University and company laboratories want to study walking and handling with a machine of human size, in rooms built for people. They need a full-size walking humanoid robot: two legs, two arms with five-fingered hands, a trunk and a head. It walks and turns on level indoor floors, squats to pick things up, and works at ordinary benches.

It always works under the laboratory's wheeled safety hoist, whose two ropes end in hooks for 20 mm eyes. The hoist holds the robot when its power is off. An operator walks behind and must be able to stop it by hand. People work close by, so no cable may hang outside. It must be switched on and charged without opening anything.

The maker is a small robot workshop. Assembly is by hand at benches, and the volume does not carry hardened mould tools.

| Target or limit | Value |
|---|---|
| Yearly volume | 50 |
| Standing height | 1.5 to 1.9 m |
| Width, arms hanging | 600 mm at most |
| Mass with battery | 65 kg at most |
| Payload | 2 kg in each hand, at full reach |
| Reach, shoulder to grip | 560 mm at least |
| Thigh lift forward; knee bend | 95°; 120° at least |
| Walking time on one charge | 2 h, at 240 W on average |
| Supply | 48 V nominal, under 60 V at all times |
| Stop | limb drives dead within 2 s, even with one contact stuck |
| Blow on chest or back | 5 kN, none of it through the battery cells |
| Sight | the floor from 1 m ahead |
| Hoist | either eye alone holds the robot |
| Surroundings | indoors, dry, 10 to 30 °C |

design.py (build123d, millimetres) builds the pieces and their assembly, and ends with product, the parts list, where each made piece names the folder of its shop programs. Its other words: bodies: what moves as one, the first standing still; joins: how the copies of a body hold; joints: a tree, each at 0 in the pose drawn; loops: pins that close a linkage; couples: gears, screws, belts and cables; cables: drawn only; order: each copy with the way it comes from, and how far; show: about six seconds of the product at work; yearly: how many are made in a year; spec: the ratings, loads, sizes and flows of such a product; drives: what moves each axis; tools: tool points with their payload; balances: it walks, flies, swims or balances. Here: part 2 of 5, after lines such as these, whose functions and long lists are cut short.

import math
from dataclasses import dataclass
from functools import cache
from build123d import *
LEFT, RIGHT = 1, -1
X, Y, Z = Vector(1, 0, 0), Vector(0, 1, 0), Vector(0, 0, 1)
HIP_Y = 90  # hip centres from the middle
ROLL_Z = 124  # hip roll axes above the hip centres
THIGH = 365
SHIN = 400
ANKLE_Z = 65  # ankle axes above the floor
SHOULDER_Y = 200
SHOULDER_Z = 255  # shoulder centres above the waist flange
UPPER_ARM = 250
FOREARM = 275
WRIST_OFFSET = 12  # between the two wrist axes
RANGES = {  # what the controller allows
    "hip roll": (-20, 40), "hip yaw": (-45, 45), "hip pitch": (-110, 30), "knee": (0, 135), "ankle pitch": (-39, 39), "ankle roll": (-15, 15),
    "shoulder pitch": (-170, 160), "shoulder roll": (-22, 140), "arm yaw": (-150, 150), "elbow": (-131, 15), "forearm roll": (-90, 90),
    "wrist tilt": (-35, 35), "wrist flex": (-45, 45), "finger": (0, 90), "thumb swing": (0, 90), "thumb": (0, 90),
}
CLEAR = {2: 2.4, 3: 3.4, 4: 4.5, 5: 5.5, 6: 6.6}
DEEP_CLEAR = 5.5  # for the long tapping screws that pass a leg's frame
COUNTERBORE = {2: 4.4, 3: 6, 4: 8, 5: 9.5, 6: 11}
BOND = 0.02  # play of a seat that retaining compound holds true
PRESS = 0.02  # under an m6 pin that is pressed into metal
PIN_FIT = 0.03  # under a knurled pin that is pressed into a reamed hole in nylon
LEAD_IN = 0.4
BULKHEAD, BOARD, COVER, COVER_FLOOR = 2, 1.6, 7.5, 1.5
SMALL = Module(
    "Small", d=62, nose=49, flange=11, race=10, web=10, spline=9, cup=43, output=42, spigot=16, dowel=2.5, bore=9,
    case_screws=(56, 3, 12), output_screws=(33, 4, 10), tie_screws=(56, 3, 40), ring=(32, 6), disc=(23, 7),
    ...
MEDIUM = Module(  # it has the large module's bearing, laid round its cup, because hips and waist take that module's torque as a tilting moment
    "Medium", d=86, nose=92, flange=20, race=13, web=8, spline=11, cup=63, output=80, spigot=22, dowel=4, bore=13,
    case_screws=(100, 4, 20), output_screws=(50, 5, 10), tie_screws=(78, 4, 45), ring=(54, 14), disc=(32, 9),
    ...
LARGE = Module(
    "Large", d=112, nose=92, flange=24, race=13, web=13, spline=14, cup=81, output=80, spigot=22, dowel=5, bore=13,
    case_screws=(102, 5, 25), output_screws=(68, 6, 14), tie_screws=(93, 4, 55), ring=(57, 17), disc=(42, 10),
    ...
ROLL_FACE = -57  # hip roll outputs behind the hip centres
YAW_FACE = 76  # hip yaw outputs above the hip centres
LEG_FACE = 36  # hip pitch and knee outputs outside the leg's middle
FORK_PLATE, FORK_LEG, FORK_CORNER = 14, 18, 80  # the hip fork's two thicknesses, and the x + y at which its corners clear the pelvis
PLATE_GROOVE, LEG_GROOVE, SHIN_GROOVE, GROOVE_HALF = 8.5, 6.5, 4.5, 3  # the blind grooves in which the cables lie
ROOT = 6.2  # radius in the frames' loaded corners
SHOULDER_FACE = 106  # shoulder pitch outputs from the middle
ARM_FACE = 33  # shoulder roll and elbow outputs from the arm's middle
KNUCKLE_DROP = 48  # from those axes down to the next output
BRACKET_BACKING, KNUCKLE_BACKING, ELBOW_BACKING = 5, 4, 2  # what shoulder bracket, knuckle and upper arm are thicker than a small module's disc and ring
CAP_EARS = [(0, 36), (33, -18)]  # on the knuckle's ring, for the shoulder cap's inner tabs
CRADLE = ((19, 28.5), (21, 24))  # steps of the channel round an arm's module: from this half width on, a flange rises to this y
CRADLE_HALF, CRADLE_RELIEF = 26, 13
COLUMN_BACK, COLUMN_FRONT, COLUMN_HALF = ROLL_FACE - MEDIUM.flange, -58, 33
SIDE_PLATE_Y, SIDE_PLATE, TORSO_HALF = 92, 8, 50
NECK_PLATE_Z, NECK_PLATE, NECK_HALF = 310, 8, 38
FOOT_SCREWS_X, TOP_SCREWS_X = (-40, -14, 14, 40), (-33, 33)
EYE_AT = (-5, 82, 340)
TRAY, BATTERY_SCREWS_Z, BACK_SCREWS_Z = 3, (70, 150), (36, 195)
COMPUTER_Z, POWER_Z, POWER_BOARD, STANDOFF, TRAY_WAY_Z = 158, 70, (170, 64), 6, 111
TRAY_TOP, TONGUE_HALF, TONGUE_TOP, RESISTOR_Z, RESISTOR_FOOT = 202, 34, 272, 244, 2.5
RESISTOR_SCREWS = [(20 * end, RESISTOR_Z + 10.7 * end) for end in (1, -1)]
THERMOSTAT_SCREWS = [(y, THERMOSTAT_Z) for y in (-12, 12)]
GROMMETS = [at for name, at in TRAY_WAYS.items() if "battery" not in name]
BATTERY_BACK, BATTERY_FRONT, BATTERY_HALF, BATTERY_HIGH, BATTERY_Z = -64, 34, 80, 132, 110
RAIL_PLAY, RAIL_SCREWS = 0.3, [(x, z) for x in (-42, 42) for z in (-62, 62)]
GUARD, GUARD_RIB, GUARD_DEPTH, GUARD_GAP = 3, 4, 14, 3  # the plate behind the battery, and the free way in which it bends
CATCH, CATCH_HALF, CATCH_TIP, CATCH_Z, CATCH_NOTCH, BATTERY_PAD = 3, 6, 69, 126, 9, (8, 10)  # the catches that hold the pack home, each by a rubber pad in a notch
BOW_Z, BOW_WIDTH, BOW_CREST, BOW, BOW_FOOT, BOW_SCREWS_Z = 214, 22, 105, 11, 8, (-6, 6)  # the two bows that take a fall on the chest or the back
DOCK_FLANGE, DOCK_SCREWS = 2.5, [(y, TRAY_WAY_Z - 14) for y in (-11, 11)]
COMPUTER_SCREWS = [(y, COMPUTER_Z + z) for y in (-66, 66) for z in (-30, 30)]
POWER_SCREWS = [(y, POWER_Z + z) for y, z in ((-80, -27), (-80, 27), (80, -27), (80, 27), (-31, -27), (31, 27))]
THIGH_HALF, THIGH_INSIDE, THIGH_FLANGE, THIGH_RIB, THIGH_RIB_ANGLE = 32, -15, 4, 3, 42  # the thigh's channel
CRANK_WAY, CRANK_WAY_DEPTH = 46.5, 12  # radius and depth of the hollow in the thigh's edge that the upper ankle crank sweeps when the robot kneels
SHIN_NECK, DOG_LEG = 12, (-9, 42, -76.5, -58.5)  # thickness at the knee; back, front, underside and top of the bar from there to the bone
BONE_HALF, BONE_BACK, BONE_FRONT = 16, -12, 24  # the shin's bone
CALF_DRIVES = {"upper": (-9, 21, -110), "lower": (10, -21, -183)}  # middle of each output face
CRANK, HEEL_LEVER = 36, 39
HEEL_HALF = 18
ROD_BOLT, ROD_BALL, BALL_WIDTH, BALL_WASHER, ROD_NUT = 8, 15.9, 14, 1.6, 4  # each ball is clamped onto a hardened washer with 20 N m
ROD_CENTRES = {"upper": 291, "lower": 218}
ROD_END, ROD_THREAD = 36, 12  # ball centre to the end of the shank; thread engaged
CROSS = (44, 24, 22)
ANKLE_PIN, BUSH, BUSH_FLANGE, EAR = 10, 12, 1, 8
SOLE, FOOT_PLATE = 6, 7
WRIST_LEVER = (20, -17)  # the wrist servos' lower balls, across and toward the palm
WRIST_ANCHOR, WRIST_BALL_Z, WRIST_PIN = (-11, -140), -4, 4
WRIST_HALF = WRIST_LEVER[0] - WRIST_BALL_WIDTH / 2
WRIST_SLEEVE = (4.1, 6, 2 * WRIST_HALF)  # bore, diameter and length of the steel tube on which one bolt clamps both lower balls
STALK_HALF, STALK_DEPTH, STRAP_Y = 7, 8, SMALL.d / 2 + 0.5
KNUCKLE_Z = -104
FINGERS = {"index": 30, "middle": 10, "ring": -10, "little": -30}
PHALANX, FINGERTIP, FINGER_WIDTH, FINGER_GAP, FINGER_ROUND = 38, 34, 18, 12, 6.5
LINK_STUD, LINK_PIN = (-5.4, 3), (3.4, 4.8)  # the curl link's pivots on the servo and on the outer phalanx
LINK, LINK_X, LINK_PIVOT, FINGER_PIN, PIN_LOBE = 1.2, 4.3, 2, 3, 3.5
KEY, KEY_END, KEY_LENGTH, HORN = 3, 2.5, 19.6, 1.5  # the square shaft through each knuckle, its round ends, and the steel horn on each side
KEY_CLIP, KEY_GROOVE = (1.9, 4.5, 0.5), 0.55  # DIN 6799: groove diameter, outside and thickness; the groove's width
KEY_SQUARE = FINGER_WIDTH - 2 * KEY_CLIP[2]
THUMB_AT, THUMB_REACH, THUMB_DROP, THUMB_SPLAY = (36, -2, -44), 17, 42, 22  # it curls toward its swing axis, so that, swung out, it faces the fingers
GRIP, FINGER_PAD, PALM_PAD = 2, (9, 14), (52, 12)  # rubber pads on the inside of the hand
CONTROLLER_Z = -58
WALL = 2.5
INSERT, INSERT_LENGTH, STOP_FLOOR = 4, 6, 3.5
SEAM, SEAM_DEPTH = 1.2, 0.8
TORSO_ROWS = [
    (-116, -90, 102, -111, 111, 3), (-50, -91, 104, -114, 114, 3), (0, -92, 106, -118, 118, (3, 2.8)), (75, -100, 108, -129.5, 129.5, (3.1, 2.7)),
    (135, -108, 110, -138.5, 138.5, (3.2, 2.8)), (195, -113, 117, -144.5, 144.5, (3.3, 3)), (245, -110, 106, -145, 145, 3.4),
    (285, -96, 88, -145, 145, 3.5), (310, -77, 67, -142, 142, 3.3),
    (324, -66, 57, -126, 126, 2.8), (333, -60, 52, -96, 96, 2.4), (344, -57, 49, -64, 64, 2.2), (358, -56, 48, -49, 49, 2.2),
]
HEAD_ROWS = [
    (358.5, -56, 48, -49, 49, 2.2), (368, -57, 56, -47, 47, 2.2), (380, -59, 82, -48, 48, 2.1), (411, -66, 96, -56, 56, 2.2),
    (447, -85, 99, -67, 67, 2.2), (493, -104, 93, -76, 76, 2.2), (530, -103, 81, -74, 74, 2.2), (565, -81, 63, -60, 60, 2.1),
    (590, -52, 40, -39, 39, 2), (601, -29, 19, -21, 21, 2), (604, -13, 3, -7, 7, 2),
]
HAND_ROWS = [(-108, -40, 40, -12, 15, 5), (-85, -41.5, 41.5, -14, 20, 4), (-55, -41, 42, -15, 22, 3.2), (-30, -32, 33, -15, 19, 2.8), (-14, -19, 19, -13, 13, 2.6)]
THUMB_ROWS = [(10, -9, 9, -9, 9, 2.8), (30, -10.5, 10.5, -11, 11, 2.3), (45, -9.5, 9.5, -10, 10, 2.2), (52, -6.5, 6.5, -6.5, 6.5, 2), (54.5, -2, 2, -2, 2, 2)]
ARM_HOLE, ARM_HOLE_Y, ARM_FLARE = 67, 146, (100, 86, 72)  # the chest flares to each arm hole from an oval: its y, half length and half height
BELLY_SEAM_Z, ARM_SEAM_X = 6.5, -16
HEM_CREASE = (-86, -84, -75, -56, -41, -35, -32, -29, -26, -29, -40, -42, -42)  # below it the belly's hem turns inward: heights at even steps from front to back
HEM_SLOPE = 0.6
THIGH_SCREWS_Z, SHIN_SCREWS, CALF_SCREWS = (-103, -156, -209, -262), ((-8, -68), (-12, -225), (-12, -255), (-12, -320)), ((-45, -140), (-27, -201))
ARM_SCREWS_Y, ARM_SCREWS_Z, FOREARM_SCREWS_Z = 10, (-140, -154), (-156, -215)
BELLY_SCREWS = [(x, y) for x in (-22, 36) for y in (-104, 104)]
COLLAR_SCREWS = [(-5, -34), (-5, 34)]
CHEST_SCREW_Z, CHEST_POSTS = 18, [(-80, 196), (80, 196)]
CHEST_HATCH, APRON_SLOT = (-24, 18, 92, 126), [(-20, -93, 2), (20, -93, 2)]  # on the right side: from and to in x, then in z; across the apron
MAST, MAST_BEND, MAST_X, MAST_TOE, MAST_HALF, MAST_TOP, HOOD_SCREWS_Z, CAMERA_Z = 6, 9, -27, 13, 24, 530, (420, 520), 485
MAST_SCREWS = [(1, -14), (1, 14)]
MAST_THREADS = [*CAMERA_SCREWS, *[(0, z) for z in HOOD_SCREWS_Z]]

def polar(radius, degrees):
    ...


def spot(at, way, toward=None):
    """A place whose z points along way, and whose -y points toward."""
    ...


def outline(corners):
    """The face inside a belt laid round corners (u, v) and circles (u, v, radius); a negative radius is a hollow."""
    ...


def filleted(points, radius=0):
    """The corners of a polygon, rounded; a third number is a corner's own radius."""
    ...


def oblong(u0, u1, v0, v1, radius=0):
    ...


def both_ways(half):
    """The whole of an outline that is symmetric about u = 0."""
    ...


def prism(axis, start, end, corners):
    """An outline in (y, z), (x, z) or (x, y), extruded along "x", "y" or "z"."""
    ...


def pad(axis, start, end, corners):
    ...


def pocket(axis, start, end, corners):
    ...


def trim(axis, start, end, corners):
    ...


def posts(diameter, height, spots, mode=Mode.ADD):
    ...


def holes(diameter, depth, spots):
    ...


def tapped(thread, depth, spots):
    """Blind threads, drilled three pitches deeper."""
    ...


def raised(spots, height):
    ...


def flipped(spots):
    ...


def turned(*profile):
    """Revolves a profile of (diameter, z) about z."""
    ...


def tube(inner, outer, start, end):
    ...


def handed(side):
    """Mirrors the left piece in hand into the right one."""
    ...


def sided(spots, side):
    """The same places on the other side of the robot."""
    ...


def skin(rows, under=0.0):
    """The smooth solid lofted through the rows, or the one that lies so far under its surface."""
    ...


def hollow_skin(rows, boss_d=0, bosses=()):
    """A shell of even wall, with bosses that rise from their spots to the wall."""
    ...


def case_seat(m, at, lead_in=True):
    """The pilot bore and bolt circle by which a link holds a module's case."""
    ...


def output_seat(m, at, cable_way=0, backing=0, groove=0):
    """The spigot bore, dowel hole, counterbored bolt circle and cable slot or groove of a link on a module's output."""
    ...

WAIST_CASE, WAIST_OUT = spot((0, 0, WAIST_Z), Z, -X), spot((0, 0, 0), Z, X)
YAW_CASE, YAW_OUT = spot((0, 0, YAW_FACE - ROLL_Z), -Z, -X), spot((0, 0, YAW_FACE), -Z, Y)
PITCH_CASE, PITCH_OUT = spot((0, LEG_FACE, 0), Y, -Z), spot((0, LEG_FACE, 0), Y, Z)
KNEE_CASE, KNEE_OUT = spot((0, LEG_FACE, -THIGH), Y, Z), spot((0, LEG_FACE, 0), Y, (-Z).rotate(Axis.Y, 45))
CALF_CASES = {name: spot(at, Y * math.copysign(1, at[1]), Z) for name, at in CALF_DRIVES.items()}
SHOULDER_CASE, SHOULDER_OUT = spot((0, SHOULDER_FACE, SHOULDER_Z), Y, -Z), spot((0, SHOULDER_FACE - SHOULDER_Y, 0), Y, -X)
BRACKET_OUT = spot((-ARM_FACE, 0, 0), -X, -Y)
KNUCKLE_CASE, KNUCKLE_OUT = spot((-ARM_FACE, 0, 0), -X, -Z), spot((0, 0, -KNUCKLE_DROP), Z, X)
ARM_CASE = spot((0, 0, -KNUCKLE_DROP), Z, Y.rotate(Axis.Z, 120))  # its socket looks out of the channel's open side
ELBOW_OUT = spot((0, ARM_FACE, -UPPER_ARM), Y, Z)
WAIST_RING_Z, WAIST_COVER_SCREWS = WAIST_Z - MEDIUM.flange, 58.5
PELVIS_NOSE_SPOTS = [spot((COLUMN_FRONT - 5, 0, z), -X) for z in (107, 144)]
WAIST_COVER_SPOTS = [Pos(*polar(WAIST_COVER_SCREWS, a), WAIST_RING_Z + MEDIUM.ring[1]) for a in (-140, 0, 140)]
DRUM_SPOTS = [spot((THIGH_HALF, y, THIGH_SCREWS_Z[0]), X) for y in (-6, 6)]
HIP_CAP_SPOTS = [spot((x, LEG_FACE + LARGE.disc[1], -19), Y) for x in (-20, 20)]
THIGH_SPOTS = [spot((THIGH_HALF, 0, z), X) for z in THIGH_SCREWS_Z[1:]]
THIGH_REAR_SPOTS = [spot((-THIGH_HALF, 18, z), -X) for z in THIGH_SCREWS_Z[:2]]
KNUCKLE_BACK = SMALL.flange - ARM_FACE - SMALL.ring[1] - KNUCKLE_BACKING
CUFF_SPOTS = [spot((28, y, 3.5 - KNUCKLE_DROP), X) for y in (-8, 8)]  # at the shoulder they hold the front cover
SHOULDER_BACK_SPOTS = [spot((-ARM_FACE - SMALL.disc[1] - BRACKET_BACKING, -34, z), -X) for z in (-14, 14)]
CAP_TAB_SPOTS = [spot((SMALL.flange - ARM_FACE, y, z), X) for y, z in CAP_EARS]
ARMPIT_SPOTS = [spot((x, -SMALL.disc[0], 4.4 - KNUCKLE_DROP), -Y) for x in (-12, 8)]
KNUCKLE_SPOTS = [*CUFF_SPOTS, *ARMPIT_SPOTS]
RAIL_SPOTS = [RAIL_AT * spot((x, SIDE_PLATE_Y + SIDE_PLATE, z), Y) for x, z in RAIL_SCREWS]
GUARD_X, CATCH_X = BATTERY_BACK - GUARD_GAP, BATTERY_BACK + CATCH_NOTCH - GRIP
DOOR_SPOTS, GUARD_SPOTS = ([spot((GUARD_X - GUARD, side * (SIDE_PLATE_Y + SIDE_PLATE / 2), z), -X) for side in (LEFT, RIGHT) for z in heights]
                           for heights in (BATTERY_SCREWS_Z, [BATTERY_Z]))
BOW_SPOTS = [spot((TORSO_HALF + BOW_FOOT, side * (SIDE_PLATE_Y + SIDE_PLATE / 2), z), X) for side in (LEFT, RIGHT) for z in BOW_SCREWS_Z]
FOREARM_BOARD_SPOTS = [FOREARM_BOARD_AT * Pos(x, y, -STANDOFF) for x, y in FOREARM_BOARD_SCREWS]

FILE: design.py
def make_hip_fork():
    """From the yaw output down the outside of the hip to the pitch output. It is thick from bore to bore, and the cable goes round its outside in a groove."""
    (half, leg_t), plate_t = LARGE.disc, MEDIUM.disc[1]
    outside, under = LEG_FACE + FORK_LEG, YAW_FACE - FORK_PLATE
    with BuildPart() as fork:
        pad("x", -half, half, filleted([(-half, YAW_FACE), (outside, YAW_FACE), (outside, -half), (LEG_FACE, -half), (LEG_FACE, under, ROOT), (-half, under)]))
        trim("z", -half, YAW_FACE, both_ways([(0, 0, half), (half, outside)]))
        trim("y", -half, outside, both_ways([(0, 0, half), (half, YAW_FACE)]))
        pocket("y", LEG_FACE + leg_t, outside, oblong(-half, half, -half, -14))
        for end in (1, -1):
            pocket("z", under - 4, YAW_FACE, [(end * half, FORK_CORNER - half), (end * half, outside), (end * (FORK_CORNER - outside), outside)])
        output_seat(MEDIUM, YAW_OUT, backing=FORK_PLATE - plate_t)
        output_seat(LARGE, PITCH_OUT, YAW_FACE, FORK_LEG - leg_t, LEG_GROOVE)
        for start, depth in ((0, PLATE_GROOVE), (LEG_FACE + 1, PLATE_GROOVE + 4), (LEG_FACE + 8, PLATE_GROOVE + 9.5)):  # the groove steps down round the corner
            pocket("z", YAW_FACE - depth, YAW_FACE, [(0, start + GROOVE_HALF, GROOVE_HALF), (0, outside, GROOVE_HALF)])
        tapped(3, 6.5, HIP_CAP_SPOTS)
    return fork.part


def make_thigh_frame():
    """A deep channel from rim to rim of the hip pitch and knee modules. Its ribs zigzag, so that it does not twist."""
    radius, thick = LARGE.ring
    face, half, end = LEG_FACE - LARGE.flange, THIGH_HALF, 48
    depth = face + thick - THIGH_INSIDE
    crank = Vector(CALF_DRIVES["upper"]).rotate(Axis.Y, RANGES["knee"][1])
    crank_axes = [(side * crank.X, crank.Z - THIGH) for side in (LEFT, RIGHT)]
    with BuildPart() as frame:
        pad("y", face, face + thick, both_ways([(0, 0, radius), (half + 20, -58, -20), (half + 20, 58 - THIGH, -20), (0, -THIGH, radius)]))
        pad("y", THIGH_INSIDE, face, oblong(-half, half, end - THIGH, -end))
        for z in (0, -THIGH):
            pocket("y", THIGH_INSIDE, face, [(0, z, LARGE.d / 2 + 0.5)])
        with BuildSketch(Plane.XZ.offset(-THIGH_INSIDE)) as bays:
            with Locations((0, -THIGH / 2)):
                Rectangle(2 * (half - THIGH_FLANGE), THIGH - 2 * (radius + THIGH_FLANGE))
            for k, z in enumerate(THIGH_SCREWS_Z):
                with Locations((0, z)):
                    Rectangle(3 * half, THIGH_RIB, rotation=THIGH_RIB_ANGLE * (-1) ** k, mode=Mode.SUBTRACT)
                    Circle(5, mode=Mode.SUBTRACT)
            with Locations(*crank_axes):  # the flanges keep their thickness behind the crank's way
                Circle(CRANK_WAY + THIGH_FLANGE, mode=Mode.SUBTRACT)
            fillet(bays.vertices(), ROOT)
        extrude(amount=depth - THIGH_RIB, dir=Y, mode=Mode.SUBTRACT)
        for x, z in crank_axes:
            pocket("y", face + thick - CRANK_WAY_DEPTH, face + thick, [(x, z, CRANK_WAY)])
        case_seat(LARGE, PITCH_CASE)
        case_seat(LARGE, KNEE_CASE)
        holes(DEEP_CLEAR, 2 * half, THIGH_SPOTS)
        for thread, spots in ((3, DRUM_SPOTS), (4, THIGH_REAR_SPOTS)):  # in both flanges, so that it serves both legs
            holes(thread, THIGH_FLANGE, [*spots, *flipped(raised(spots, -2 * half))])
    return frame.part


def make_shin_frame(side):
    """The knee's disc, a stout bar under the knee module, a cup for each ankle module, and a pocketed bone that ends in the ankle's fork."""
    (ax, _, az), (bx, _, bz) = CALF_DRIVES.values()
    outside, gap, (back, front, under, over) = LEG_FACE + SHIN_NECK, CROSS[1] / 2 + BUSH_FLANGE, DOG_LEG
    bar = [(0, over), (LEG_FACE, over, ROOT), (LEG_FACE, 0), (outside, 0), (outside, under, 12), (BONE_HALF, under, ROOT), (BONE_HALF, under - 7), (0, under - 7)]
    fork = [(BONE_BACK, -350), (0, -SHIN, -BONE_BACK), (BONE_FRONT, -350)]
    with BuildPart() as frame:
        pad("y", -BONE_HALF, BONE_HALF, [(front, over), (back, over), (back - ROOT, -68, -ROOT), (ax, az, 36), (-45, -146), (-34, -168.5, -7), (-27, -207), (BONE_BACK - 7, -219, -7), *fork,
                                        (BONE_FRONT + ROOT, -220.5, -ROOT), (bx, bz, 36), (front, under - 7)])
        pad("x", back, front, filleted(bar))
        pad("y", LEG_FACE, outside, [(0, 0, LARGE.disc[0]), (back - 20, -56, -20), (back, over), (front, over)])
        pad("y", -gap - EAR, gap + EAR, fork)
        pocket("x", -30, 30, oblong(-gap, gap, -SHIN - 30, 34 - SHIN, 7))
        holes(BUSH, 60, [spot((0, 30, -SHIN), Y)])
        output_seat(LARGE, KNEE_OUT, 46, SHIN_NECK - LARGE.disc[1], SHIN_GROOVE)
        for at in CALF_CASES.values():
            holes(SMALL.d + 1, 2 * BONE_HALF - SMALL.ring[1], raised([at], -SMALL.flange))
            case_seat(SMALL, at)
        for wall in (-BONE_HALF, BONE_HALF):
            for top, bottom in ((-230, -250), (-260, -315), (-325, -345)):
                pocket("y", wall, wall / 8, oblong(BONE_BACK + 5, BONE_FRONT - 5, bottom, top, 7))
        holes(DEEP_CLEAR, front - back, [spot((x, 0, z), -X) for x, z in SHIN_SCREWS])
        posts(COUNTERBORE[5], 4, [spot((x, 0, z), -X) for x, z in SHIN_SCREWS[:1]], Mode.SUBTRACT)
        tapped(3, 6.5, [spot((x, 0, z), -X) for x, z in CALF_SCREWS])
        handed(side)
    return frame.part


def make_ankle_crank():
    radius, thick = SMALL.disc
    with BuildPart() as crank:
        pad("z", 0, thick, [(0, 0, radius), (0, -CRANK, 8.5)])
        output_seat(SMALL, Pos())
        holes(ROD_BOLT, thick, [Pos(0, -CRANK, thick)])
    return crank.part


def rod_profile(which):
    length = ROD_CENTRES[which] - 2 * (ROD_END - ROD_THREAD)
    end = [(ROD_BOLT - 1.6, 0), (ROD_BOLT, 0.8), (ROD_BOLT, 22), (10, 25)]
    return [*end, *[(d, length - z) for d, z in end[::-1]]]


def make_ankle_rod(which):
    profile = rod_profile(which)
    with BuildPart() as rod:
        turned((0, 0), *profile, (0, profile[-1][1]))
    return rod.part


def make_ankle_cross():
    length, width, height = CROSS
    with BuildPart() as cross:
        pad("y", -width / 2, width / 2, oblong(-length / 2, length / 2, -height / 2, height / 2, 2))
        holes(ANKLE_PIN - PRESS, width, [spot(Y * width / 2, Y)])
        holes(ANKLE_PIN - PRESS, length, [spot(X * length / 2, X)])
    return cross.part


def foot_line(play=0.0):
    """The plate reaches the sole's edge all round, so that heel strike and toe-off bear on metal."""
    half = [(-66, 8, 10), (-49, 19, 15), (85, 18, 21), (117, 15, 16), (132, 5, 10)]
    return [(x, side * y, radius + play) for side in (RIGHT, LEFT) for x, y, radius in half[::-side]]


def make_foot_frame():
    """Sole plate with the ears of the roll axis; the rear one widens into the post that the rods pull on."""
    floor, gap = SOLE - ANKLE_Z, CROSS[0] / 2 + BUSH_FLANGE
    top = floor + FOOT_PLATE
    with BuildPart() as foot:
        pad("z", floor, top, foot_line())
        for height, half in (
                (10, [(gap, 9.5), (gap + EAR, 9.5)]), (10, [(-gap - EAR, 9.5), (-gap, 9.5)]),
                (9, [(-HEEL_LEVER - 10, HEEL_HALF, 2), (8 - HEEL_LEVER, HEEL_HALF), (-gap, 9.5)]),
                (top + 16, [(-gap - 1, 9.5), (-gap, 9.5), (-gap, 3, 6.2), (gap, 3, 6.2), (gap, 9.5), (gap + EAR, 9.5), (gap + EAR, 3, 6.2), (70, 3)]),
                (top + 8, [(70, 3), (110, 3)])):
            pad("z", top, height, filleted([*half, *[(x, -y, *radius) for x, y, *radius in half[::-1]]]))
        holes(BUSH, 100, [spot(X * 50, X)])
        holes(ROD_BOLT, 2 * HEEL_HALF, [spot((-HEEL_LEVER, HEEL_HALF, 0), Y)])
    return foot.part


def make_waist_plate():
    thick, edge = MEDIUM.disc[1], SIDE_PLATE_Y + SIDE_PLATE
    with BuildPart() as plate:
        half = [(TORSO_HALF, edge), (40, 108.5), (-26, 108.5), (-TORSO_HALF, edge)]
        pad("z", 0, thick, filleted([*half, *[(x, -y) for x, y in half[::-1]]], 4))
        output_seat(MEDIUM, WAIST_OUT)
        for side in (LEFT, RIGHT):
            pocket("z", 4, thick, oblong(-36, 36, side * 44, side * 84, 9))
            holes(CLEAR[4], thick, [Pos(x, side * (edge - SIDE_PLATE / 2), thick) for x in FOOT_SCREWS_X])
        holes(CLEAR[3], thick, [Pos(x, y, thick) for x, y in BELLY_SCREWS])
    return plate.part


def make_side_plate():
    outside, middle = SIDE_PLATE_Y + SIDE_PLATE, SIDE_PLATE_Y + SIDE_PLATE / 2
    ring = (0, SHOULDER_Z, MEDIUM.ring[0])
    edge = [(TORSO_HALF, MEDIUM.disc[1]), (TORSO_HALF + 20, SHOULDER_Z - 25, -20), ring, (TORSO_HALF + 20, SHOULDER_Z + 25, -20), (TORSO_HALF, 285), (NECK_HALF, NECK_PLATE_Z)]
    with BuildPart() as plate:
        pad("y", SIDE_PLATE_Y, outside, [*edge, *[(-x, *rest) for x, *rest in edge[::-1]]])
        pad("y", outside - MEDIUM.ring[1], SIDE_PLATE_Y, [ring])
        for bottom, top in ((32, 106), (118, 196)):
            pocket("y", SIDE_PLATE_Y, outside, oblong(-35, 35, bottom, top, 14))
        case_seat(MEDIUM, SHOULDER_CASE)
        tapped(4, 12, [spot((x, middle, MEDIUM.disc[1]), -Z) for x in FOOT_SCREWS_X])
        tapped(4, 13, [Pos(x, middle, NECK_PLATE_Z) for x in TOP_SCREWS_X])
        tapped(4, 11, [spot((end * TORSO_HALF, middle, z), X * end) for end in (1, -1) for z in (*BATTERY_SCREWS_Z, CATCH_Z, *BACK_SCREWS_Z, *(BOW_Z + v for v in BOW_SCREWS_Z))])
        holes(CLEAR[3], SIDE_PLATE, RAIL_SPOTS)
        holes(3, SIDE_PLATE, [spot((0, outside, CHEST_SCREW_Z), Y)])
    return plate.part


def make_neck_plate():
    """Ties the side plates together and carries the lifting eyes and the head."""
    top, edge, (x, y, seat) = NECK_PLATE_Z + NECK_PLATE, SIDE_PLATE_Y + SIDE_PLATE, EYE_AT
    with BuildPart() as plate:
        pad("z", NECK_PLATE_Z, top, oblong(-NECK_HALF, NECK_HALF, -edge, edge, 4))
        for side in (LEFT, RIGHT):
            posts(20, seat - top, [Pos(x, side * y, top)])
            holes(8, seat - NECK_PLATE_Z, [Pos(x, side * y, seat)])
            holes(CLEAR[4], NECK_PLATE, [Pos(u, side * (edge - SIDE_PLATE / 2), top) for u in TOP_SCREWS_X])
        holes(4, NECK_PLATE, [Pos(u, v, top) for u, v in MAST_SCREWS])
        holes(3, NECK_PLATE, [Pos(u, v, top) for u, v in COLLAR_SCREWS])
        holes(12, NECK_PLATE, [Pos(20, 0, top)])  # way for the camera's cable
    return plate.part


def make_battery_rail():
    """A shelf, a top lip and a stop for one side of the pack. They lead it onto its dock, and carry it while the door is off."""
    side, top, lip, wall, mouth = BATTERY_HALF + RAIL_PLAY, BATTERY_HIGH / 2 + RAIL_PLAY, BATTERY_HALF - 14, 4, BATTERY_BACK + 2
    with BuildPart() as rail:
        pad("x", mouth, TORSO_HALF - 3, oblong(lip, SIDE_PLATE_Y, -top - wall, top + wall))
        trim("x", mouth, TORSO_HALF, oblong(0, SIDE_PLATE_Y, -top - wall, top + wall, wall))
        pocket("x", mouth, BATTERY_FRONT, oblong(0, side, -top, top, 8))
        for x, flare in ((mouth, 2.5), (mouth + 8, 0)):  # lead-in
            with BuildSketch(Plane.YZ.offset(x)):
                add(outline(oblong(0, side + flare, -top - flare, top + flare, 8 + flare)))
        loft(mode=Mode.SUBTRACT)
        for start, end in ((mouth - 10, BATTERY_FRONT), (BATTERY_FRONT + wall, TORSO_HALF + 10)):
            pocket("y", lip, SIDE_PLATE_Y, oblong(start, end, 12 - top, top - 12, 3))
        pocket("x", BATTERY_FRONT, TORSO_HALF, oblong(0, BATTERY_HALF - 5, 12 - top, top - 12))
        holes(2.4, 10, [spot((x, SIDE_PLATE_Y, z), Y) for x, z in RAIL_SCREWS])
    return rail.part


def door_line(gap=0.0):
    return filleted(both_ways([(83, 41 + gap), (105 - gap, 57), (105 - gap, 163), (83, 179 - gap)]), 6)


def battery_panel(play=0.0):
    return [(y, BATTERY_Z, 14 + play) for y in (-15, 15)]


def make_battery_guard():
    """A ribbed plate over the whole back of the pack. Its four feet stand on the side plates, so that a blow passes the cells by."""
    half, back, middle = SIDE_PLATE_Y - GUARD_RIB, GUARD_X - GUARD, SIDE_PLATE_Y + SIDE_PLATE / 2
    with BuildPart() as guard:
        pad("x", back, GUARD_X, door_line(3))
        for z in (-48, -20, 20, 48):
            pad("x", GUARD_X - GUARD_DEPTH, back, oblong(-half, half, BATTERY_Z + z - GUARD_RIB / 2, BATTERY_Z + z + GUARD_RIB / 2, 1))
        for side in (LEFT, RIGHT):
            for z in BATTERY_SCREWS_Z:
                pad("x", GUARD_X, -TORSO_HALF, oblong(side * middle - 5, side * middle + 5, z - 8, z + 8, 2))
        pocket("x", back, GUARD_X, battery_panel(1))
        holes(CLEAR[4], -TORSO_HALF - back, DOOR_SPOTS)
        holes(CLEAR[3], GUARD, GUARD_SPOTS)
    return guard.part


def make_battery_catch():
    """Reaches from a side plate's back edge into a notch of the pack, clear of the guard."""
    back, edge = CATCH_X - CATCH, SIDE_PLATE_Y + SIDE_PLATE
    with BuildPart() as catch:
        pad("x", back, -TORSO_HALF, oblong(SIDE_PLATE_Y, edge, -CATCH_HALF, CATCH_HALF))
        pad("x", back, CATCH_X, oblong(CATCH_TIP, edge, -CATCH_HALF, CATCH_HALF))
        holes(CLEAR[4], -TORSO_HALF - back, [spot((back, edge - SIDE_PLATE / 2, 0), -X)])
    return catch.part


def make_trunk_bow():
    """Spans from side plate to side plate, close under the shell."""
    edge, foot = SIDE_PLATE_Y + SIDE_PLATE + 1, TORSO_HALF + BOW_FOOT
    half = [(BOW_CREST, 30, 120), (BOW_CREST - 10, 84, 30), (foot, SIDE_PLATE_Y - 3, 3.2), (foot, edge), (TORSO_HALF, edge),
            (TORSO_HALF, SIDE_PLATE_Y - 3 - BOW), (BOW_CREST - 10 - BOW, 85 - BOW, 30 - BOW), (BOW_CREST - BOW, 29, 120 - BOW)]
    with BuildPart() as bow:
        pad("z", -BOW_WIDTH / 2, BOW_WIDTH / 2, filleted([*half, *[(x, -y, *radius) for x, y, *radius in half[::-1]]]))
        holes(CLEAR[4], BOW_FOOT, BOW_SPOTS)
    return bow.part


def make_electronics_tray():
    """Carries the computer and the power board, and braces the torso against shear. Its tongue cools the brake resistor, far above the battery."""
    edge = SIDE_PLATE_Y + SIDE_PLATE
    with BuildPart() as tray:
        with BuildSketch():
            add(outline(filleted(both_ways([(edge - 11, 14), (edge + 3, 31), (edge + 3, TRAY_TOP), (TONGUE_HALF, TRAY_TOP), (TONGUE_HALF, TONGUE_TOP)]), 5)))
            with Locations(*[(side * (edge - SIDE_PLATE / 2), z) for side in (LEFT, RIGHT) for z in BACK_SCREWS_Z]):
                Circle(CLEAR[4] / 2, mode=Mode.SUBTRACT)
            with Locations(*CHEST_POSTS):
                Circle(CLEAR[3] / 2, mode=Mode.SUBTRACT)
            with Locations(*COMPUTER_SCREWS, *POWER_SCREWS, *DOCK_SCREWS, *RESISTOR_SCREWS, *THERMOSTAT_SCREWS):
                Circle(3 / 2, mode=Mode.SUBTRACT)
            with Locations(*GROMMETS):
                Circle(RUBBER_GROMMET_HOLE / 2, mode=Mode.SUBTRACT)
            with Locations((0, TRAY_WAY_Z)):
                SlotOverall(28, 12, mode=Mode.SUBTRACT)  # for the battery dock's collar
        extrude(amount=TRAY)
    return tray.part


def make_head_mast():
    """A bent strip that carries the camera and the hood."""
    floor = NECK_PLATE_Z + NECK_PLATE
    with BuildPart() as mast:
        pad("y", -MAST_HALF, MAST_HALF, filleted([(MAST_TOE, floor), (MAST_TOE, floor + MAST), (MAST_X + MAST, floor + MAST, MAST_BEND), (MAST_X + MAST, MAST_TOP),
                                                  (MAST_X, MAST_TOP), (MAST_X, floor, MAST_BEND + MAST)]))
        holes(CLEAR[4], MAST, [Pos(x, y, floor + MAST) for x, y in MAST_SCREWS])
        holes(3, MAST, [spot((MAST_X, y, z), -X) for y, z in MAST_THREADS])
    return mast.part


def make_shoulder_bracket():
    """From the shoulder pitch output round behind the roll module to its output. The arm's cable lies sunk in it, below the shoulder cap's sweep."""
    face, groove = SHOULDER_FACE - SHOULDER_Y, -ARM_FACE - SMALL.disc[1]
    half, back = SMALL.disc[0], groove - BRACKET_BACKING
    with BuildPart() as bracket:
        pad("y", face, face + MEDIUM.disc[1], [(0, 0, MEDIUM.disc[0]), (-ARM_FACE, half), (-ARM_FACE, -half)])
        pad("x", back, -ARM_FACE, [(0, 0, half), (face, half), (face, -half)])
        output_seat(MEDIUM, SHOULDER_OUT, -back)
        output_seat(SMALL, BRACKET_OUT, backing=BRACKET_BACKING)
        pocket("x", back, -ARM_FACE, [(face, 0, 3), (face + 12, 0, 3)])
        pocket("x", back, groove, oblong(face, 0, -3, 3))
        tapped(3, 6.5, SHOULDER_BACK_SPOTS)
    return bracket.part


def make_arm_knuckle(shoulder):
    """Holds a shoulder roll or elbow module over the output of the module below it, with two gussets under that module.
    The shoulder's carries the pitch drive's torque and the cap of either arm, so it has a thicker back and three ears."""
    (disc, disc_t), (ring, ring_t), (crown, ear) = SMALL.disc, SMALL.ring, CAP_EARS
    face, top = SMALL.flange - ARM_FACE, disc_t - KNUCKLE_DROP
    back = face - ring_t
    gusset = [(back, 5), (face, 5), (face, 13, 6.2), (-6, 13), (-6, disc), (back, disc)]
    with BuildPart() as knuckle:
        pad("x", back, face, both_ways([(0, 0, ring), (disc, top), (disc, -KNUCKLE_DROP)]))
        if shoulder:
            pad("x", back, face, [(*crown, 4.5), (0, 0, ring)])
            pad("x", KNUCKLE_BACK, face, both_ways([(0, 0, ring), (*ear, 4.5), (disc, top), (disc, -KNUCKLE_DROP)]))
            pocket("x", KNUCKLE_BACK, back, filleted(both_ways([(60, 60), (60, -5), (26, -5), (19, -28.5, 4.5)])))  # for the screws' heads
        pad("z", -KNUCKLE_DROP, top, [(back, -disc), (12, -disc), (28, -13), (28, 13), (12, disc), (back, disc)])
        for side in (LEFT, RIGHT):
            pad("z", top, -24, filleted([(x, side * y, *radius) for x, y, *radius in gusset]))
        pocket("x", face, 0, [(0, 0, SMALL.d / 2 + 0.5)])
        case_seat(SMALL, KNUCKLE_CASE)
        output_seat(SMALL, KNUCKLE_OUT, 28)
        tapped(3, 6.5, [*KNUCKLE_SPOTS, *sided(ARMPIT_SPOTS, RIGHT)] if shoulder else CUFF_SPOTS)
        if shoulder:
            holes(3, face - KNUCKLE_BACK, [*CAP_TAB_SPOTS, *sided(CAP_TAB_SPOTS[1:], RIGHT)])
    return knuckle.part


def arm_ring(back):
    """The ring at the top of the upper arm and of the forearm; back is the stepped outside of the bone that hangs from it."""
    floor = -KNUCKLE_DROP - SMALL.flange
    pad("z", floor, floor + SMALL.ring[1], both_ways([(0, 0, SMALL.ring[0]), (CRADLE_HALF, CRADLE[-1][1])]))
    for half, outside in back:
        pad("z", floor, floor + SMALL.ring[1], oblong(-half, half, CRADLE[-1][1], outside))
    case_seat(SMALL, ARM_CASE, lead_in=False)  # the chamfer on the module's nose leads it in
    return floor


def cradle(back, top, bottom, seat_end, flange_end):
    """A channel that follows the round module in steps, inside and out. Its flanges stop a cutter's width short of the ring."""
    (narrow, step), (wide, rim) = CRADLE
    with BuildPart(mode=Mode.PRIVATE) as channel:
        for half, outside in back:
            pad("z", bottom, top, oblong(-half, half, step, outside))
        for end in (1, -1):
            pad("z", flange_end, top - CRADLE_RELIEF, oblong(end * wide, end * CRADLE_HALF, rim, step))
        pocket("y", 0, STRAP_Y, oblong(-narrow, narrow, seat_end, top, 6.2))
    add(channel.part)


def make_upper_arm_frame():
    """A channel round the yaw module, which narrows to the elbow where the bent forearm passes."""
    (disc, thick), half, way = SMALL.disc, 13, 46
    back, outside = ((CRADLE_HALF, 34), (21, 37), (15, ARM_FACE + thick)), ARM_FACE + thick + ELBOW_BACKING
    with BuildPart() as frame:
        top = arm_ring(back)
        cradle(back, top, -192, -133, -170)
        trim("y", -50, 50, both_ways([(50, 0), (50, -150), (CRADLE_HALF, -160), (CRADLE_HALF - 4, -180), (half, -192)]))
        pad("y", ARM_FACE, outside, both_ways([(half, -170), (half + 30, 32 - UPPER_ARM, -30), (0, -UPPER_ARM, disc)]))
        pad("y", ARM_FACE + thick, outside, both_ways([(10, top + 9), (10, -140), (half, -170)]))
        pad("z", top, top + 9, filleted([(-10, 25.5, 2), (10, 25.5, 2), (10, ARM_FACE + thick), (-10, ARM_FACE + thick)]))  # stiffens the corner
        pad("y", 4, ARM_FACE, oblong(-3, 3, -161, -133, 1))  # rib that carries the covers
        holes(CLEAR[3], 6, [spot((3, ARM_SCREWS_Y, z), X) for z in ARM_SCREWS_Z])
        output_seat(SMALL, ELBOW_OUT, way, ELBOW_BACKING)
    return frame.part


def make_forearm_frame():
    """A channel beside the roll module that steps to the middle, and a stalk that ends in the wrist's fork."""
    half, outside, anchor_y = WRIST_HALF, ARM_FACE + 5, WRIST_ANCHOR[0]
    back = ((CRADLE_HALF, 31), (21, 34.5), (half, outside))
    stalk = [(STALK_DEPTH + 5, -140), (STALK_DEPTH + 5, -146), (STALK_DEPTH, -146, 4.5), (STALK_DEPTH, -246, 9), (11, -256, 4), (11, -FOREARM - 5), (6.2, -FOREARM - 5), (6.2, 14 - FOREARM, 4.5)]
    with BuildPart() as frame:
        top = arm_ring(back)
        cradle(back, top, -129.5, -132, CRADLE_RELIEF - 132)
        pad("x", -half, half, filleted([(outside, top), (STRAP_Y, top), (STRAP_Y, -132), (anchor_y - 5, -132, 3), (anchor_y - 5, -146, 3), (30, -146, 3), (outside, -138, 3)]))
        pad("x", -STALK_HALF, STALK_HALF, filleted(both_ways(stalk)))
        trim("y", -50, 50, both_ways([(50, 0), (50, -250), (STALK_HALF, -250), (STALK_HALF, 8 - FOREARM), (0, -FOREARM, 4.5)]))
        holes(WRIST_PIN - PRESS, 22, [spot((0, 11, -FOREARM), Y)])
        tapped(4, 9.5, [spot((end * half, *WRIST_ANCHOR), X * end) for end in (1, -1)])
        holes(CLEAR[3], 2 * STALK_DEPTH, [spot((0, STALK_DEPTH, z), Y) for z in FOREARM_SCREWS_Z])
        tapped(3, 7.5, FOREARM_BOARD_SPOTS)
    return frame.part


def make_wrist_cross():
    with BuildPart() as cross:
        pad("y", -6, 6, [(0, 0, 6), (-6, -WRIST_OFFSET - 5), (6, -WRIST_OFFSET - 5)])
        holes(WRIST_PIN + 0.03, 12, [spot(Y * 6, Y), spot((6, 0, -WRIST_OFFSET), X)])
    return cross.part


# ================================================================ hand
# A finger's frame: the knuckle axis is x, the straight finger points to -z and curls toward -y.
LINK_SPAN = math.dist(LINK_STUD, (LINK_PIN[0], LINK_PIN[1] - PHALANX))
THUMB_SWING = Plane(THUMB_AT, x_dir=Z, z_dir=-X).location
THUMB_KNUCKLE = Plane((0, 0, -THUMB_REACH), x_dir=-Y, z_dir=X).location * Rot(THUMB_SPLAY, 0, 0) * Pos(0, 0, -THUMB_DROP)
BACK_SPOTS = [spot((x, -7, z), -Y) for x, z in ((-28, -44), (0, -28), (-20, -86), (20, -86))]
HORN_SPOTS = [spot(way * (KEY_SQUARE / 2 - HORN), way, -Z) for way in (X, -X)]
SERVO_BODY = (12, 12, 10, 40)  # across, thick, from and to along its length
SERVO_HUB, SERVO_FLOOR = 6, 3
SERVO_SPOTS = [spot((0, -SERVO_BODY[1] / 2, z), -Y) for z in (13, 37.5)]  # threads in its two end blocks
CONTROLLER_SPOTS = [spot((x, BOARD - 2, CONTROLLER_Z), Y) for x in (-27.5, 27.5)]
INNER_PAD_SPOT, OUTER_PAD_SPOT, PALM_PAD_SPOT = (spot(at, -Y, -Z) for at in ((-1, -7, -19.5), (0, -7, -22), (-4, -13, -76)))


def make_finger_servo():
    """Miniature motor with planetary stages and a bevel head; the curl link's stud stands on its gear case."""
    across, thick, start, end = SERVO_BODY
    with BuildPart() as servo:
        pad("x", -4, 4, [(0, 0, 8), (thick / 2, start), (-thick / 2, start)])
        pad("z", start, end, oblong(-across / 2, across / 2, -thick / 2, thick / 2))
        posts(LINK_PIVOT, 1.7, [spot((4, *LINK_STUD), X)])
        holes(SERVO_HUB + 0.1, 8, [spot(X * 4, X)])
        holes(2, 4, SERVO_SPOTS)
    return servo.part


def key_hole(play):
    half = (KEY + play) / 2
    return oblong(-half, half, -half, half)


def key_profile():
    """One turned end of the square shaft, without its groove. The cone leads the square into hub and horns."""
    end, square = KEY_LENGTH / 2, KEY_SQUARE / 2
    return [(KEY_END - 0.4, end), (KEY_END, end - 0.2), (KEY_END, square + 0.1), (1.5 * KEY, square - LEAD_IN)]


def make_finger_key():
    """The knuckle's axle, of drawn key steel. A clip on each end holds it, and retaining compound takes up its play."""
    with BuildPart() as key:
        turned((0, KEY_LENGTH / 2), *key_profile(), *[(d, -z) for d, z in key_profile()[::-1]], (0, -KEY_LENGTH / 2))
        trim("z", -KEY_LENGTH, KEY_LENGTH, key_hole(0))
        for end in (1, -1):
            with BuildPart(mode=Mode.SUBTRACT):
                tube(KEY_CLIP[0], KEY, end * KEY_SQUARE / 2, end * (KEY_SQUARE / 2 + KEY_GROOVE))
    return key.part


def make_servo_hub():
    with BuildPart() as hub:
        pad("x", -4, 4, [(0, 0, SERVO_HUB / 2)])
        pocket("x", -4, 4, key_hole(BOND))
    return hub.part


def horn_line(play=0.0):
    return [(0, 0, 4 + play), (0, -8, 2 + play)]

def make_finger_horn():
    """Spreads the square shaft's torque into the nylon."""
    with BuildPart() as horn:
        pad("z", 0, HORN, horn_line())
        pocket("z", 0, HORN, key_hole(BOND))
    return horn.part


def horn_seats():
    pocket("x", -FINGER_WIDTH / 2, FINGER_WIDTH / 2, key_hole(0.5))
    for at in HORN_SPOTS:
        add(at * prism("z", 0, 3 * HORN, horn_line(0.2)), mode=Mode.SUBTRACT)


def servo_seat(at, closed=False):
    """The pocket onto whose floor a servo's body is screwed: open along its own y, or a closed sleeve with one screw."""
    across, thick, start, end = SERVO_BODY
    u, v, spots = across / 2 + 0.1, thick / 2, [at * s for s in SERVO_SPOTS[:1 if closed else 2]]
    add(at * prism("z", start - 1, end + 0.1, oblong(-u, u, -v, v + 0.2 if closed else 20)), mode=Mode.SUBTRACT)
    posts(CLEAR[2], SERVO_FLOOR, spots, Mode.SUBTRACT)
    posts(COUNTERBORE[2], 8, raised(spots, SERVO_FLOOR), Mode.SUBTRACT)


def grip_line(size, play=0.0):
    u, v = (length / 2 + play for length in size)
    return oblong(-u, u, -v, v, 2 + play)


def make_grip_pad(size):
    with BuildPart() as grip:
        pad("z", 0, GRIP, grip_line(size))
    return grip.part


def grip_seat(size, at):
    add(at * prism("z", 0, 2 * GRIP, grip_line(size, 0.5)), mode=Mode.SUBTRACT)


def make_inner_phalanx():
    """A rounded bone with a closed back and a fork at each end."""
    half, gap = FINGER_WIDTH / 2, FINGER_GAP / 2
    with BuildPart() as phalanx:
        pad("x", -half, half, [(0, 0, 8.5), (0, -PHALANX, 8)])
        fillet(phalanx.faces().filter_by(Axis.X).edges(), FINGER_ROUND)
        with BuildPart(mode=Mode.SUBTRACT):
            pad("x", -gap, gap, [(12, 12), (12, -9), (5, -9), (5, -22), (6.2, -29), (12, -29), (12, -50), (-12, -50), (-12, 12)])
            pocket("x", -gap, LINK_X - 0.6, oblong(-7, 12, -27, -12))
        horn_seats()
        holes(FINGER_PIN - PIN_FIT, FINGER_WIDTH, [spot((half, 0, -PHALANX), X)])
    return phalanx.part


def make_outer_phalanx():
    half, gap = FINGER_WIDTH / 2 - 0.5, FINGER_GAP / 2 - 0.25
    with BuildPart() as tip:
        with BuildSketch(Plane.XZ.offset(0.7)):
            add(outline(filleted([(0, -6), (half, -6), (half - 1, -FINGERTIP, half - 1.5), (0, -FINGERTIP)])))
        revolve(axis=Axis((0, -0.7, 0), Z))
        trim("x", -half, half, [(10, -8.6), (-10, -12), (-10, -FINGERTIP), (10, -FINGERTIP)])
        pad("x", -gap, LINK_X - 0.3, [(0, 0, 7.5), (-4, -13), (5, -13)])
        pad("x", -gap, LINK_X - 0.3, [(0, 0, 6), (*LINK_PIN, PIN_LOBE)])
        grip_seat(FINGER_PAD, OUTER_PAD_SPOT)
        holes(FINGER_PIN + 0.2, FINGER_WIDTH, [spot(X * half, X)])
        holes(FINGER_PIN - PIN_FIT, FINGER_WIDTH, [spot((half, *LINK_PIN), X)])
    return tip.part


def make_curl_link():
    """Crosses from the palm's side of the knuckle to the back of the next joint, so that both bend together."""
    with BuildPart() as link:
        waist = [(3.2, -4.6, -3), (LINK_SPAN - 4, -4.6, -3)]  # clears the square shaft in an open hand
        pad("z", 0, LINK, [(0, 0, 2.1), *waist, (LINK_SPAN, 0, 2.8), *[(x, -y, r) for x, y, r in waist[::-1]]])
        holes(LINK_PIVOT + 0.2, LINK, [Pos(0, 0, LINK)])
        holes(FINGER_PIN + 0.2, LINK, [Pos(LINK_SPAN, 0, LINK)])
    return link.part


def make_thumb_base(side):
    """A fork on the swing servo, and the splayed sleeve of the thumb's own servo."""
    half, gap = FINGER_WIDTH / 2, FINGER_GAP / 2
    with BuildPart() as base:
        add(THUMB_KNUCKLE * skin(THUMB_ROWS))
        pad("x", -half, half, [(0, 0, 7), (-6, -14), (6, -14)])
        pocket("x", -gap, gap, oblong(-12, 12, -9.5, 12))
        horn_seats()
        servo_seat(THUMB_KNUCKLE, closed=True)
        holes(5, 3, [spot((-8, half, -THUMB_REACH - 3), Y)])  # way for its lead
        handed(side)
    return base.part


def hand_reliefs():
    """Room for the thumb's fork."""
    x, y, z = THUMB_AT
    pocket("z", z - 10.1, z + 10.1, [(x - 10, y + 9), (x - 10, -40), (70, -40), (70, y + 9)])
    pocket("z", z - 18, z, [(x - 9.5, y - 10.5), (x + 2, y - 10.2), (x + 10, y - 2), (70, y - 2), (70, -40), (x - 9.5, -40)])


def make_palm(side):
    half, lever_y = WRIST_HALF, WRIST_LEVER[1]
    with BuildPart() as palm:
        add(skin(HAND_ROWS))
        trim("x", -60, 60, oblong(-30, 6, KNUCKLE_Z + SERVO_BODY[2], 0))
        for end in (1, -1):  # the wrist's ears
            pad("x", end * 6.2, end * half, [(0, 0, 5), (lever_y, WRIST_BALL_Z, 5.5), (-10, -19), (5, -19)])
        pocket("x", -6.2, 6.2, oblong(-30, 30, -12, 10))
        holes(WRIST_PIN - PIN_FIT, 2 * half, [spot(X * half, X)])
        holes(WRIST_SLEEVE[1] + BOND, 2 * half, [spot((half, lever_y, WRIST_BALL_Z), X)])
        for x in FINGERS.values():
            servo_seat(Pos(x, 0, KNUCKLE_Z))
        servo_seat(THUMB_SWING)
        pocket("y", -2, 6, oblong(-36, 34, -64.5, -53))  # the hand's controller and the servos' leads
        holes(1.7, 8, CONTROLLER_SPOTS)
        grip_seat(PALM_PAD, PALM_PAD_SPOT)
        hand_reliefs()
        holes(CLEAR[3], 20, BACK_SPOTS)
        posts(6.5, 20, BACK_SPOTS, Mode.SUBTRACT)
        handed(side)
    return palm.part


def make_hand_back(side):
    bosses = flipped(raised(BACK_SPOTS, -13))
    with BuildPart() as back:
        add(skin(HAND_ROWS))
        with BuildPart(mode=Mode.SUBTRACT):
            add(skin(HAND_ROWS, WALL))
            posts(8, 30, bosses, Mode.SUBTRACT)
            pocket("y", 6, 30, oblong(-36, 36, -88, -84))  # rib that holds the finger servos down
        trim("x", -60, 60, oblong(6, 30, -120, 0))
        for x in FINGERS.values():  # a scallop over each knuckle
            pocket("y", 0, 30, [(x, KNUCKLE_Z - 6, 8)])
        pocket("x", -60, 60, [(0, KNUCKLE_Z, 9.3), (0, KNUCKLE_Z - 20, 9.3)])
        hand_reliefs()
        pocket("x", 30, 60, oblong(6, 11.5, THUMB_AT[2] - 4, THUMB_AT[2] + 4))  # way for the thumb's lead
        posts(2.4, 7.5, bosses, Mode.SUBTRACT)
        handed(side)
    return back.part


# ================================================================ shells
def screw_wells(spots, thread=3):
    """A well down each boss, with a floor of one wall for the screw's head."""
    posts(CLEAR[thread], WALL, spots, Mode.SUBTRACT)
    posts(COUNTERBORE[thread] + 0.5, 150, raised(spots, WALL), Mode.SUBTRACT)


def pilots(spots, diameter=2.4, depth=11):
    """Blind holes for thread-forming screws."""
    posts(diameter, depth, spots, Mode.SUBTRACT)


def insert_seats(spots):
    """Blind holes for the brass threads that are bonded into a shell."""
    pilots(spots, INSERT + 0.1, INSERT_LENGTH)
    pilots(spots, CLEAR[3], INSERT_LENGTH + 3)


VISOR_LINE = filleted([(-130, 553), (26, 560, 22), (32, 520, 60), (45, 433, 60), (59, 369), (130, 369), (130, 620), (-130, 620)])
COLLAR_LINE = filleted([(80, -48, 40), (80, 48, 40), (34, 97, 40), (-50, 97, 25), (-76, 48, 18), (-76, -48, 18), (-50, -97, 25), (34, -97, 40)])
APRON_Z = -101  # just over the hip cans, so that the waist turns freely
HEM_LINE = filleted([(-130, -33), (-27, -33, 5), (-19, -48, 8), (48, -57, 70), (70, -77, 60), (83, APRON_Z, 14), (130, APRON_Z), (130, BELLY_SEAM_Z - 0.6), (-130, BELLY_SEAM_Z - 0.6)])
CHEST_LINE = [(150, BELLY_SEAM_Z), (150, 400), (-45, 400), (-45, SHOULDER_Z), (-76, 232), (-76, 180), (-62, 52), (-44, BELLY_SEAM_Z)]  # its seam lies round the back
HOOD_SPOTS = [spot((MAST_X, 0, z), -X) for z in HOOD_SCREWS_Z]
VISOR_SPOTS = [spot(at, X) for at in ((30, -32, 400), (30, 32, 400), (0, 0, 545))]  # screwed from behind, through wells in the hood
BELLY_SPOTS = [spot((x, y, 0), -Z) for x, y in BELLY_SCREWS]
CHEST_SPOTS = [spot((0, side * (SIDE_PLATE_Y + SIDE_PLATE), CHEST_SCREW_Z), side * Y) for side in (LEFT, RIGHT)]
CHEST_POST_SPOTS = [spot((TORSO_HALF + TRAY, y, z), X) for y, z in CHEST_POSTS]
BACK_SHELL_SPOTS = [spot((-TORSO_HALF, side * (SIDE_PLATE_Y + SIDE_PLATE / 2), z), -X) for side in (LEFT, RIGHT) for z in BACK_SCREWS_Z]
COLLAR_SPOTS = [Pos(x, y, NECK_PLATE_Z + NECK_PLATE) for x, y in COLLAR_SCREWS]
STOP_SPOT, STOP_WELL = spot((-77, 0, 257), -X), 56  # the stop button lies in a well on the back, above the bow and short of its crest


def make_visor():
    with BuildPart() as visor:
        add(skin(HEAD_ROWS))
        add(skin(HEAD_ROWS, WALL) & prism("z", 300, HEAD_ROWS[-1][0] - 4, oblong(-150, 150, -150, 150)), mode=Mode.SUBTRACT)
        trim("y", -100, 100, VISOR_LINE)
        with BuildPart():
            posts(9, 100, VISOR_SPOTS)
            add(skin(HEAD_ROWS, WALL / 2), mode=Mode.INTERSECT)
        insert_seats(VISOR_SPOTS)
    return visor.part


def make_hood():
    with BuildPart() as hood:
        add(skin(HEAD_ROWS))
        with BuildPart(mode=Mode.SUBTRACT):
            add(skin(HEAD_ROWS, WALL))
            posts(16, 150, HOOD_SPOTS, Mode.SUBTRACT)
            posts(10.5, 150, flipped(VISOR_SPOTS), Mode.SUBTRACT)
        pocket("y", -100, 100, VISOR_LINE)
        screw_wells([*HOOD_SPOTS, *flipped(VISOR_SPOTS)])
    return hood.part


def make_collar():
    x, y, _ = EYE_AT
    floor = NECK_PLATE_Z + NECK_PLATE
    with BuildPart() as collar:
        add(hollow_skin(TORSO_ROWS))
        trim("z", 270, 400, COLLAR_LINE)
        holes(21, 60, [Pos(x, side * y, 370) for side in (LEFT, RIGHT)])
        for side in (LEFT, RIGHT):  # feet on the neck plate
            pad("x", x - 6, x + 6, [(side * v, z) for v, z in ((28, floor), (48, floor), (48, 350), (51, 353), (48, 357), (44, 357), (44, floor + WALL), (28, floor + WALL))])
        posts(CLEAR[3], WALL, COLLAR_SPOTS, Mode.SUBTRACT)
    return collar.part


@cache
def torso_form(under=0.0):
    """The trunk with its flares to the arm holes."""
    root, half_length, half_height = ARM_FLARE
    with BuildPart(mode=Mode.PRIVATE) as flare:
        with BuildSketch(Plane((0, root, SHOULDER_Z), X, Y)):
            Ellipse(half_height - under, half_length - under, rotation=90)
        with BuildSketch(Plane((0, ARM_HOLE_Y, SHOULDER_Z), -Z, Y)):
            Circle(ARM_HOLE + WALL - under)
        loft()
    return skin(TORSO_ROWS, under).fuse(flare.part, flare.part.mirror(Plane.XZ))


def make_chest_shell():
    """Breast, flanks and shoulders in one piece."""
    with BuildPart() as chest:
        add(torso_form())
        with BuildPart(mode=Mode.SUBTRACT):
            add(torso_form(WALL))
            posts(11, 150, [*CHEST_SPOTS, *CHEST_POST_SPOTS], Mode.SUBTRACT)
        trim("y", -200, 200, CHEST_LINE)
        pocket("z", 270, 400, COLLAR_LINE)
        screw_wells(CHEST_SPOTS)
        insert_seats(CHEST_POST_SPOTS)
        x0, x1, z0, z1 = CHEST_HATCH  # the seam round a flush cover, which is one piece with the shell
        seam = prism("y", -160, -100, oblong(x0, x1, z0, z1, 4)).cut(prism("y", -160, -100, oblong(x0 + SEAM, x1 - SEAM, z0 + SEAM, z1 - SEAM, 4 - SEAM)))
        add(seam.cut(skin(TORSO_ROWS, SEAM_DEPTH)), mode=Mode.SUBTRACT)
    return chest.part


def make_battery_door():
    """Comes off in one with the battery's guard; its window leaves the on/off key and the charging socket free."""
    with BuildPart() as door:
        add(hollow_skin(TORSO_ROWS, 14, [*DOOR_SPOTS, *GUARD_SPOTS]))
        trim("x", -150, -TORSO_HALF, door_line(0.8))
        screw_wells(DOOR_SPOTS, 4)
        pilots(GUARD_SPOTS)
        pocket("x", -150, -90, battery_panel(1))
    return door.part


def make_back_shell():
    """With the battery's doorway, the stop button's well and the computer's air outlets."""
    with BuildPart() as back:
        add(torso_form())
        with BuildPart(mode=Mode.SUBTRACT):
            add(torso_form(WALL))
            posts(13, 150, BACK_SHELL_SPOTS, Mode.SUBTRACT)
            posts(STOP_WELL + 2 * WALL, 50, raised([STOP_SPOT], -STOP_FLOOR), Mode.SUBTRACT)
        trim("y", -200, 200, oblong(-150, 0, BELLY_SEAM_Z, 400))
        pocket("y", -200, 200, CHEST_LINE)
        pocket("z", STOP_SPOT.position.Z + STOP_WELL / 2 + 2 * WALL, 400, COLLAR_LINE)
        screw_wells(BACK_SHELL_SPOTS, 4)
        posts(STOP_WELL, 50, [STOP_SPOT], Mode.SUBTRACT)
        holes(16.2, STOP_FLOOR, [STOP_SPOT])  # panel hole of a 16 mm push button
        pocket("x", -150, -TORSO_HALF, door_line())
        with BuildPart(mode=Mode.SUBTRACT):
            for side in (LEFT, RIGHT):
                for z, start in ((190, 8), (198, 8), (231, 36), (239, 36)):
                    pad("x", -130, -90, [(side * start, z, 2), (side * 70, z, 2)])
    return back.part


def hem_bowl(under=0.0):
    """The funnel that bevels the belly below its crease."""
    (_, back, front, _, half, n), heights = TORSO_ROWS[1], [*HEM_CREASE, *HEM_CREASE[-2:0:-1]]
    rims = []
    for rise, level in ((16, 30), (16, None), (-30, None), (-30, -150)):
        points = []
        for k, crease in enumerate(heights):
            c, s = polar(1, 360 * k / len(heights))
            full, out = (abs(c) ** n + abs(s) ** n) ** (-1 / n), rise * HEM_SLOPE - under
            points.append(Vector((front + back) / 2 + ((front - back) / 2 + out) * c * full, (half + out) * s * full, level or crease + rise))
        behind = len(points) // 2
        rims.append(Wire([Edge.make_spline(points[behind:] + points[:behind], periodic=True, parameters=list(range(len(points) + 1)))]))
    return Solid.make_loft(rims, ruled=True)


def make_belly_shell():
    """A closed band, whose bevelled hem falls to a broad apron."""
    with BuildPart() as belly:
        add(skin(TORSO_ROWS) & hem_bowl())
        with BuildPart(mode=Mode.SUBTRACT):
            add(skin(TORSO_ROWS, WALL) & hem_bowl(WALL * math.hypot(1, HEM_SLOPE)))
            for x, y in BELLY_SCREWS:
                pocket("z", -14, 0, [(x, y, 5), (x, 2 * y, 5)])
        trim("y", -200, 200, HEM_LINE)
        pocket("x", 50, 130, APRON_SLOT)
        insert_seats(BELLY_SPOTS)
    return belly.part


WAIST_COVER_R, WAIST_SEAM_Z, CAN_SWEEP, CROTCH_Z = 87, 200, 69.5, 94
CAN_R, CAN_BACK, CAN_HALF = MEDIUM.ring[0] + 0.5 + WALL, ROLL_FACE + 0.5, 43.5
CAN_FOOT, CAN_SEAM_Z, CAN_TOP = YAW_FACE + 5 - ROLL_Z, 14, 37  # from the roll axis
POD_FRONT, POD_SHOULDER, POD_NECK, POD_BACK, POD_END_R = -59, -88, -112, -142, 47  # the rear housing's pod over each hip roll module


def make_waist_cover():
    """A black drum over the waist module."""
    top, hole = WAIST_RING_Z + MEDIUM.ring[1], 2 * MEDIUM.ring[0] + 1
    with BuildPart() as cover:
        tube(2 * (WAIST_COVER_R - WALL), 2 * WAIST_COVER_R, WAIST_SEAM_Z, top)
        tube(hole, 2 * WAIST_COVER_R, top, top + WALL)
        posts(CLEAR[3], WALL, WAIST_COVER_SPOTS, Mode.SUBTRACT)
    return cover.part


def make_pelvis_nose():
    """The black block between the hips. It arches over both cans and closes the waist's drum from below."""
    with BuildPart() as nose:
        for under, mode in ((0, Mode.ADD), (WALL, Mode.SUBTRACT)):
            with BuildPart(mode=mode):
                pad("z", CROTCH_Z + under, WAIST_SEAM_Z, [(0, 0, WAIST_COVER_R - under)])
                trim("y", -100, 100, [(COLUMN_FRONT, CROTCH_Z + under), (30, CROTCH_Z + 32, 32 - under), (95 - under, WAIST_SEAM_Z), (COLUMN_FRONT, WAIST_SEAM_Z)])
                for side in (LEFT, RIGHT):
                    pocket("x", -100, 100, [(side * HIP_Y, z, CAN_SWEEP + under) for z in (0, ROLL_Z)])
        pad("x", COLUMN_FRONT, COLUMN_FRONT + 13, oblong(-19, 19, CROTCH_Z + 1, 152))
        holes(2.4, 20, PELVIS_NOSE_SPOTS)
    return nose.part
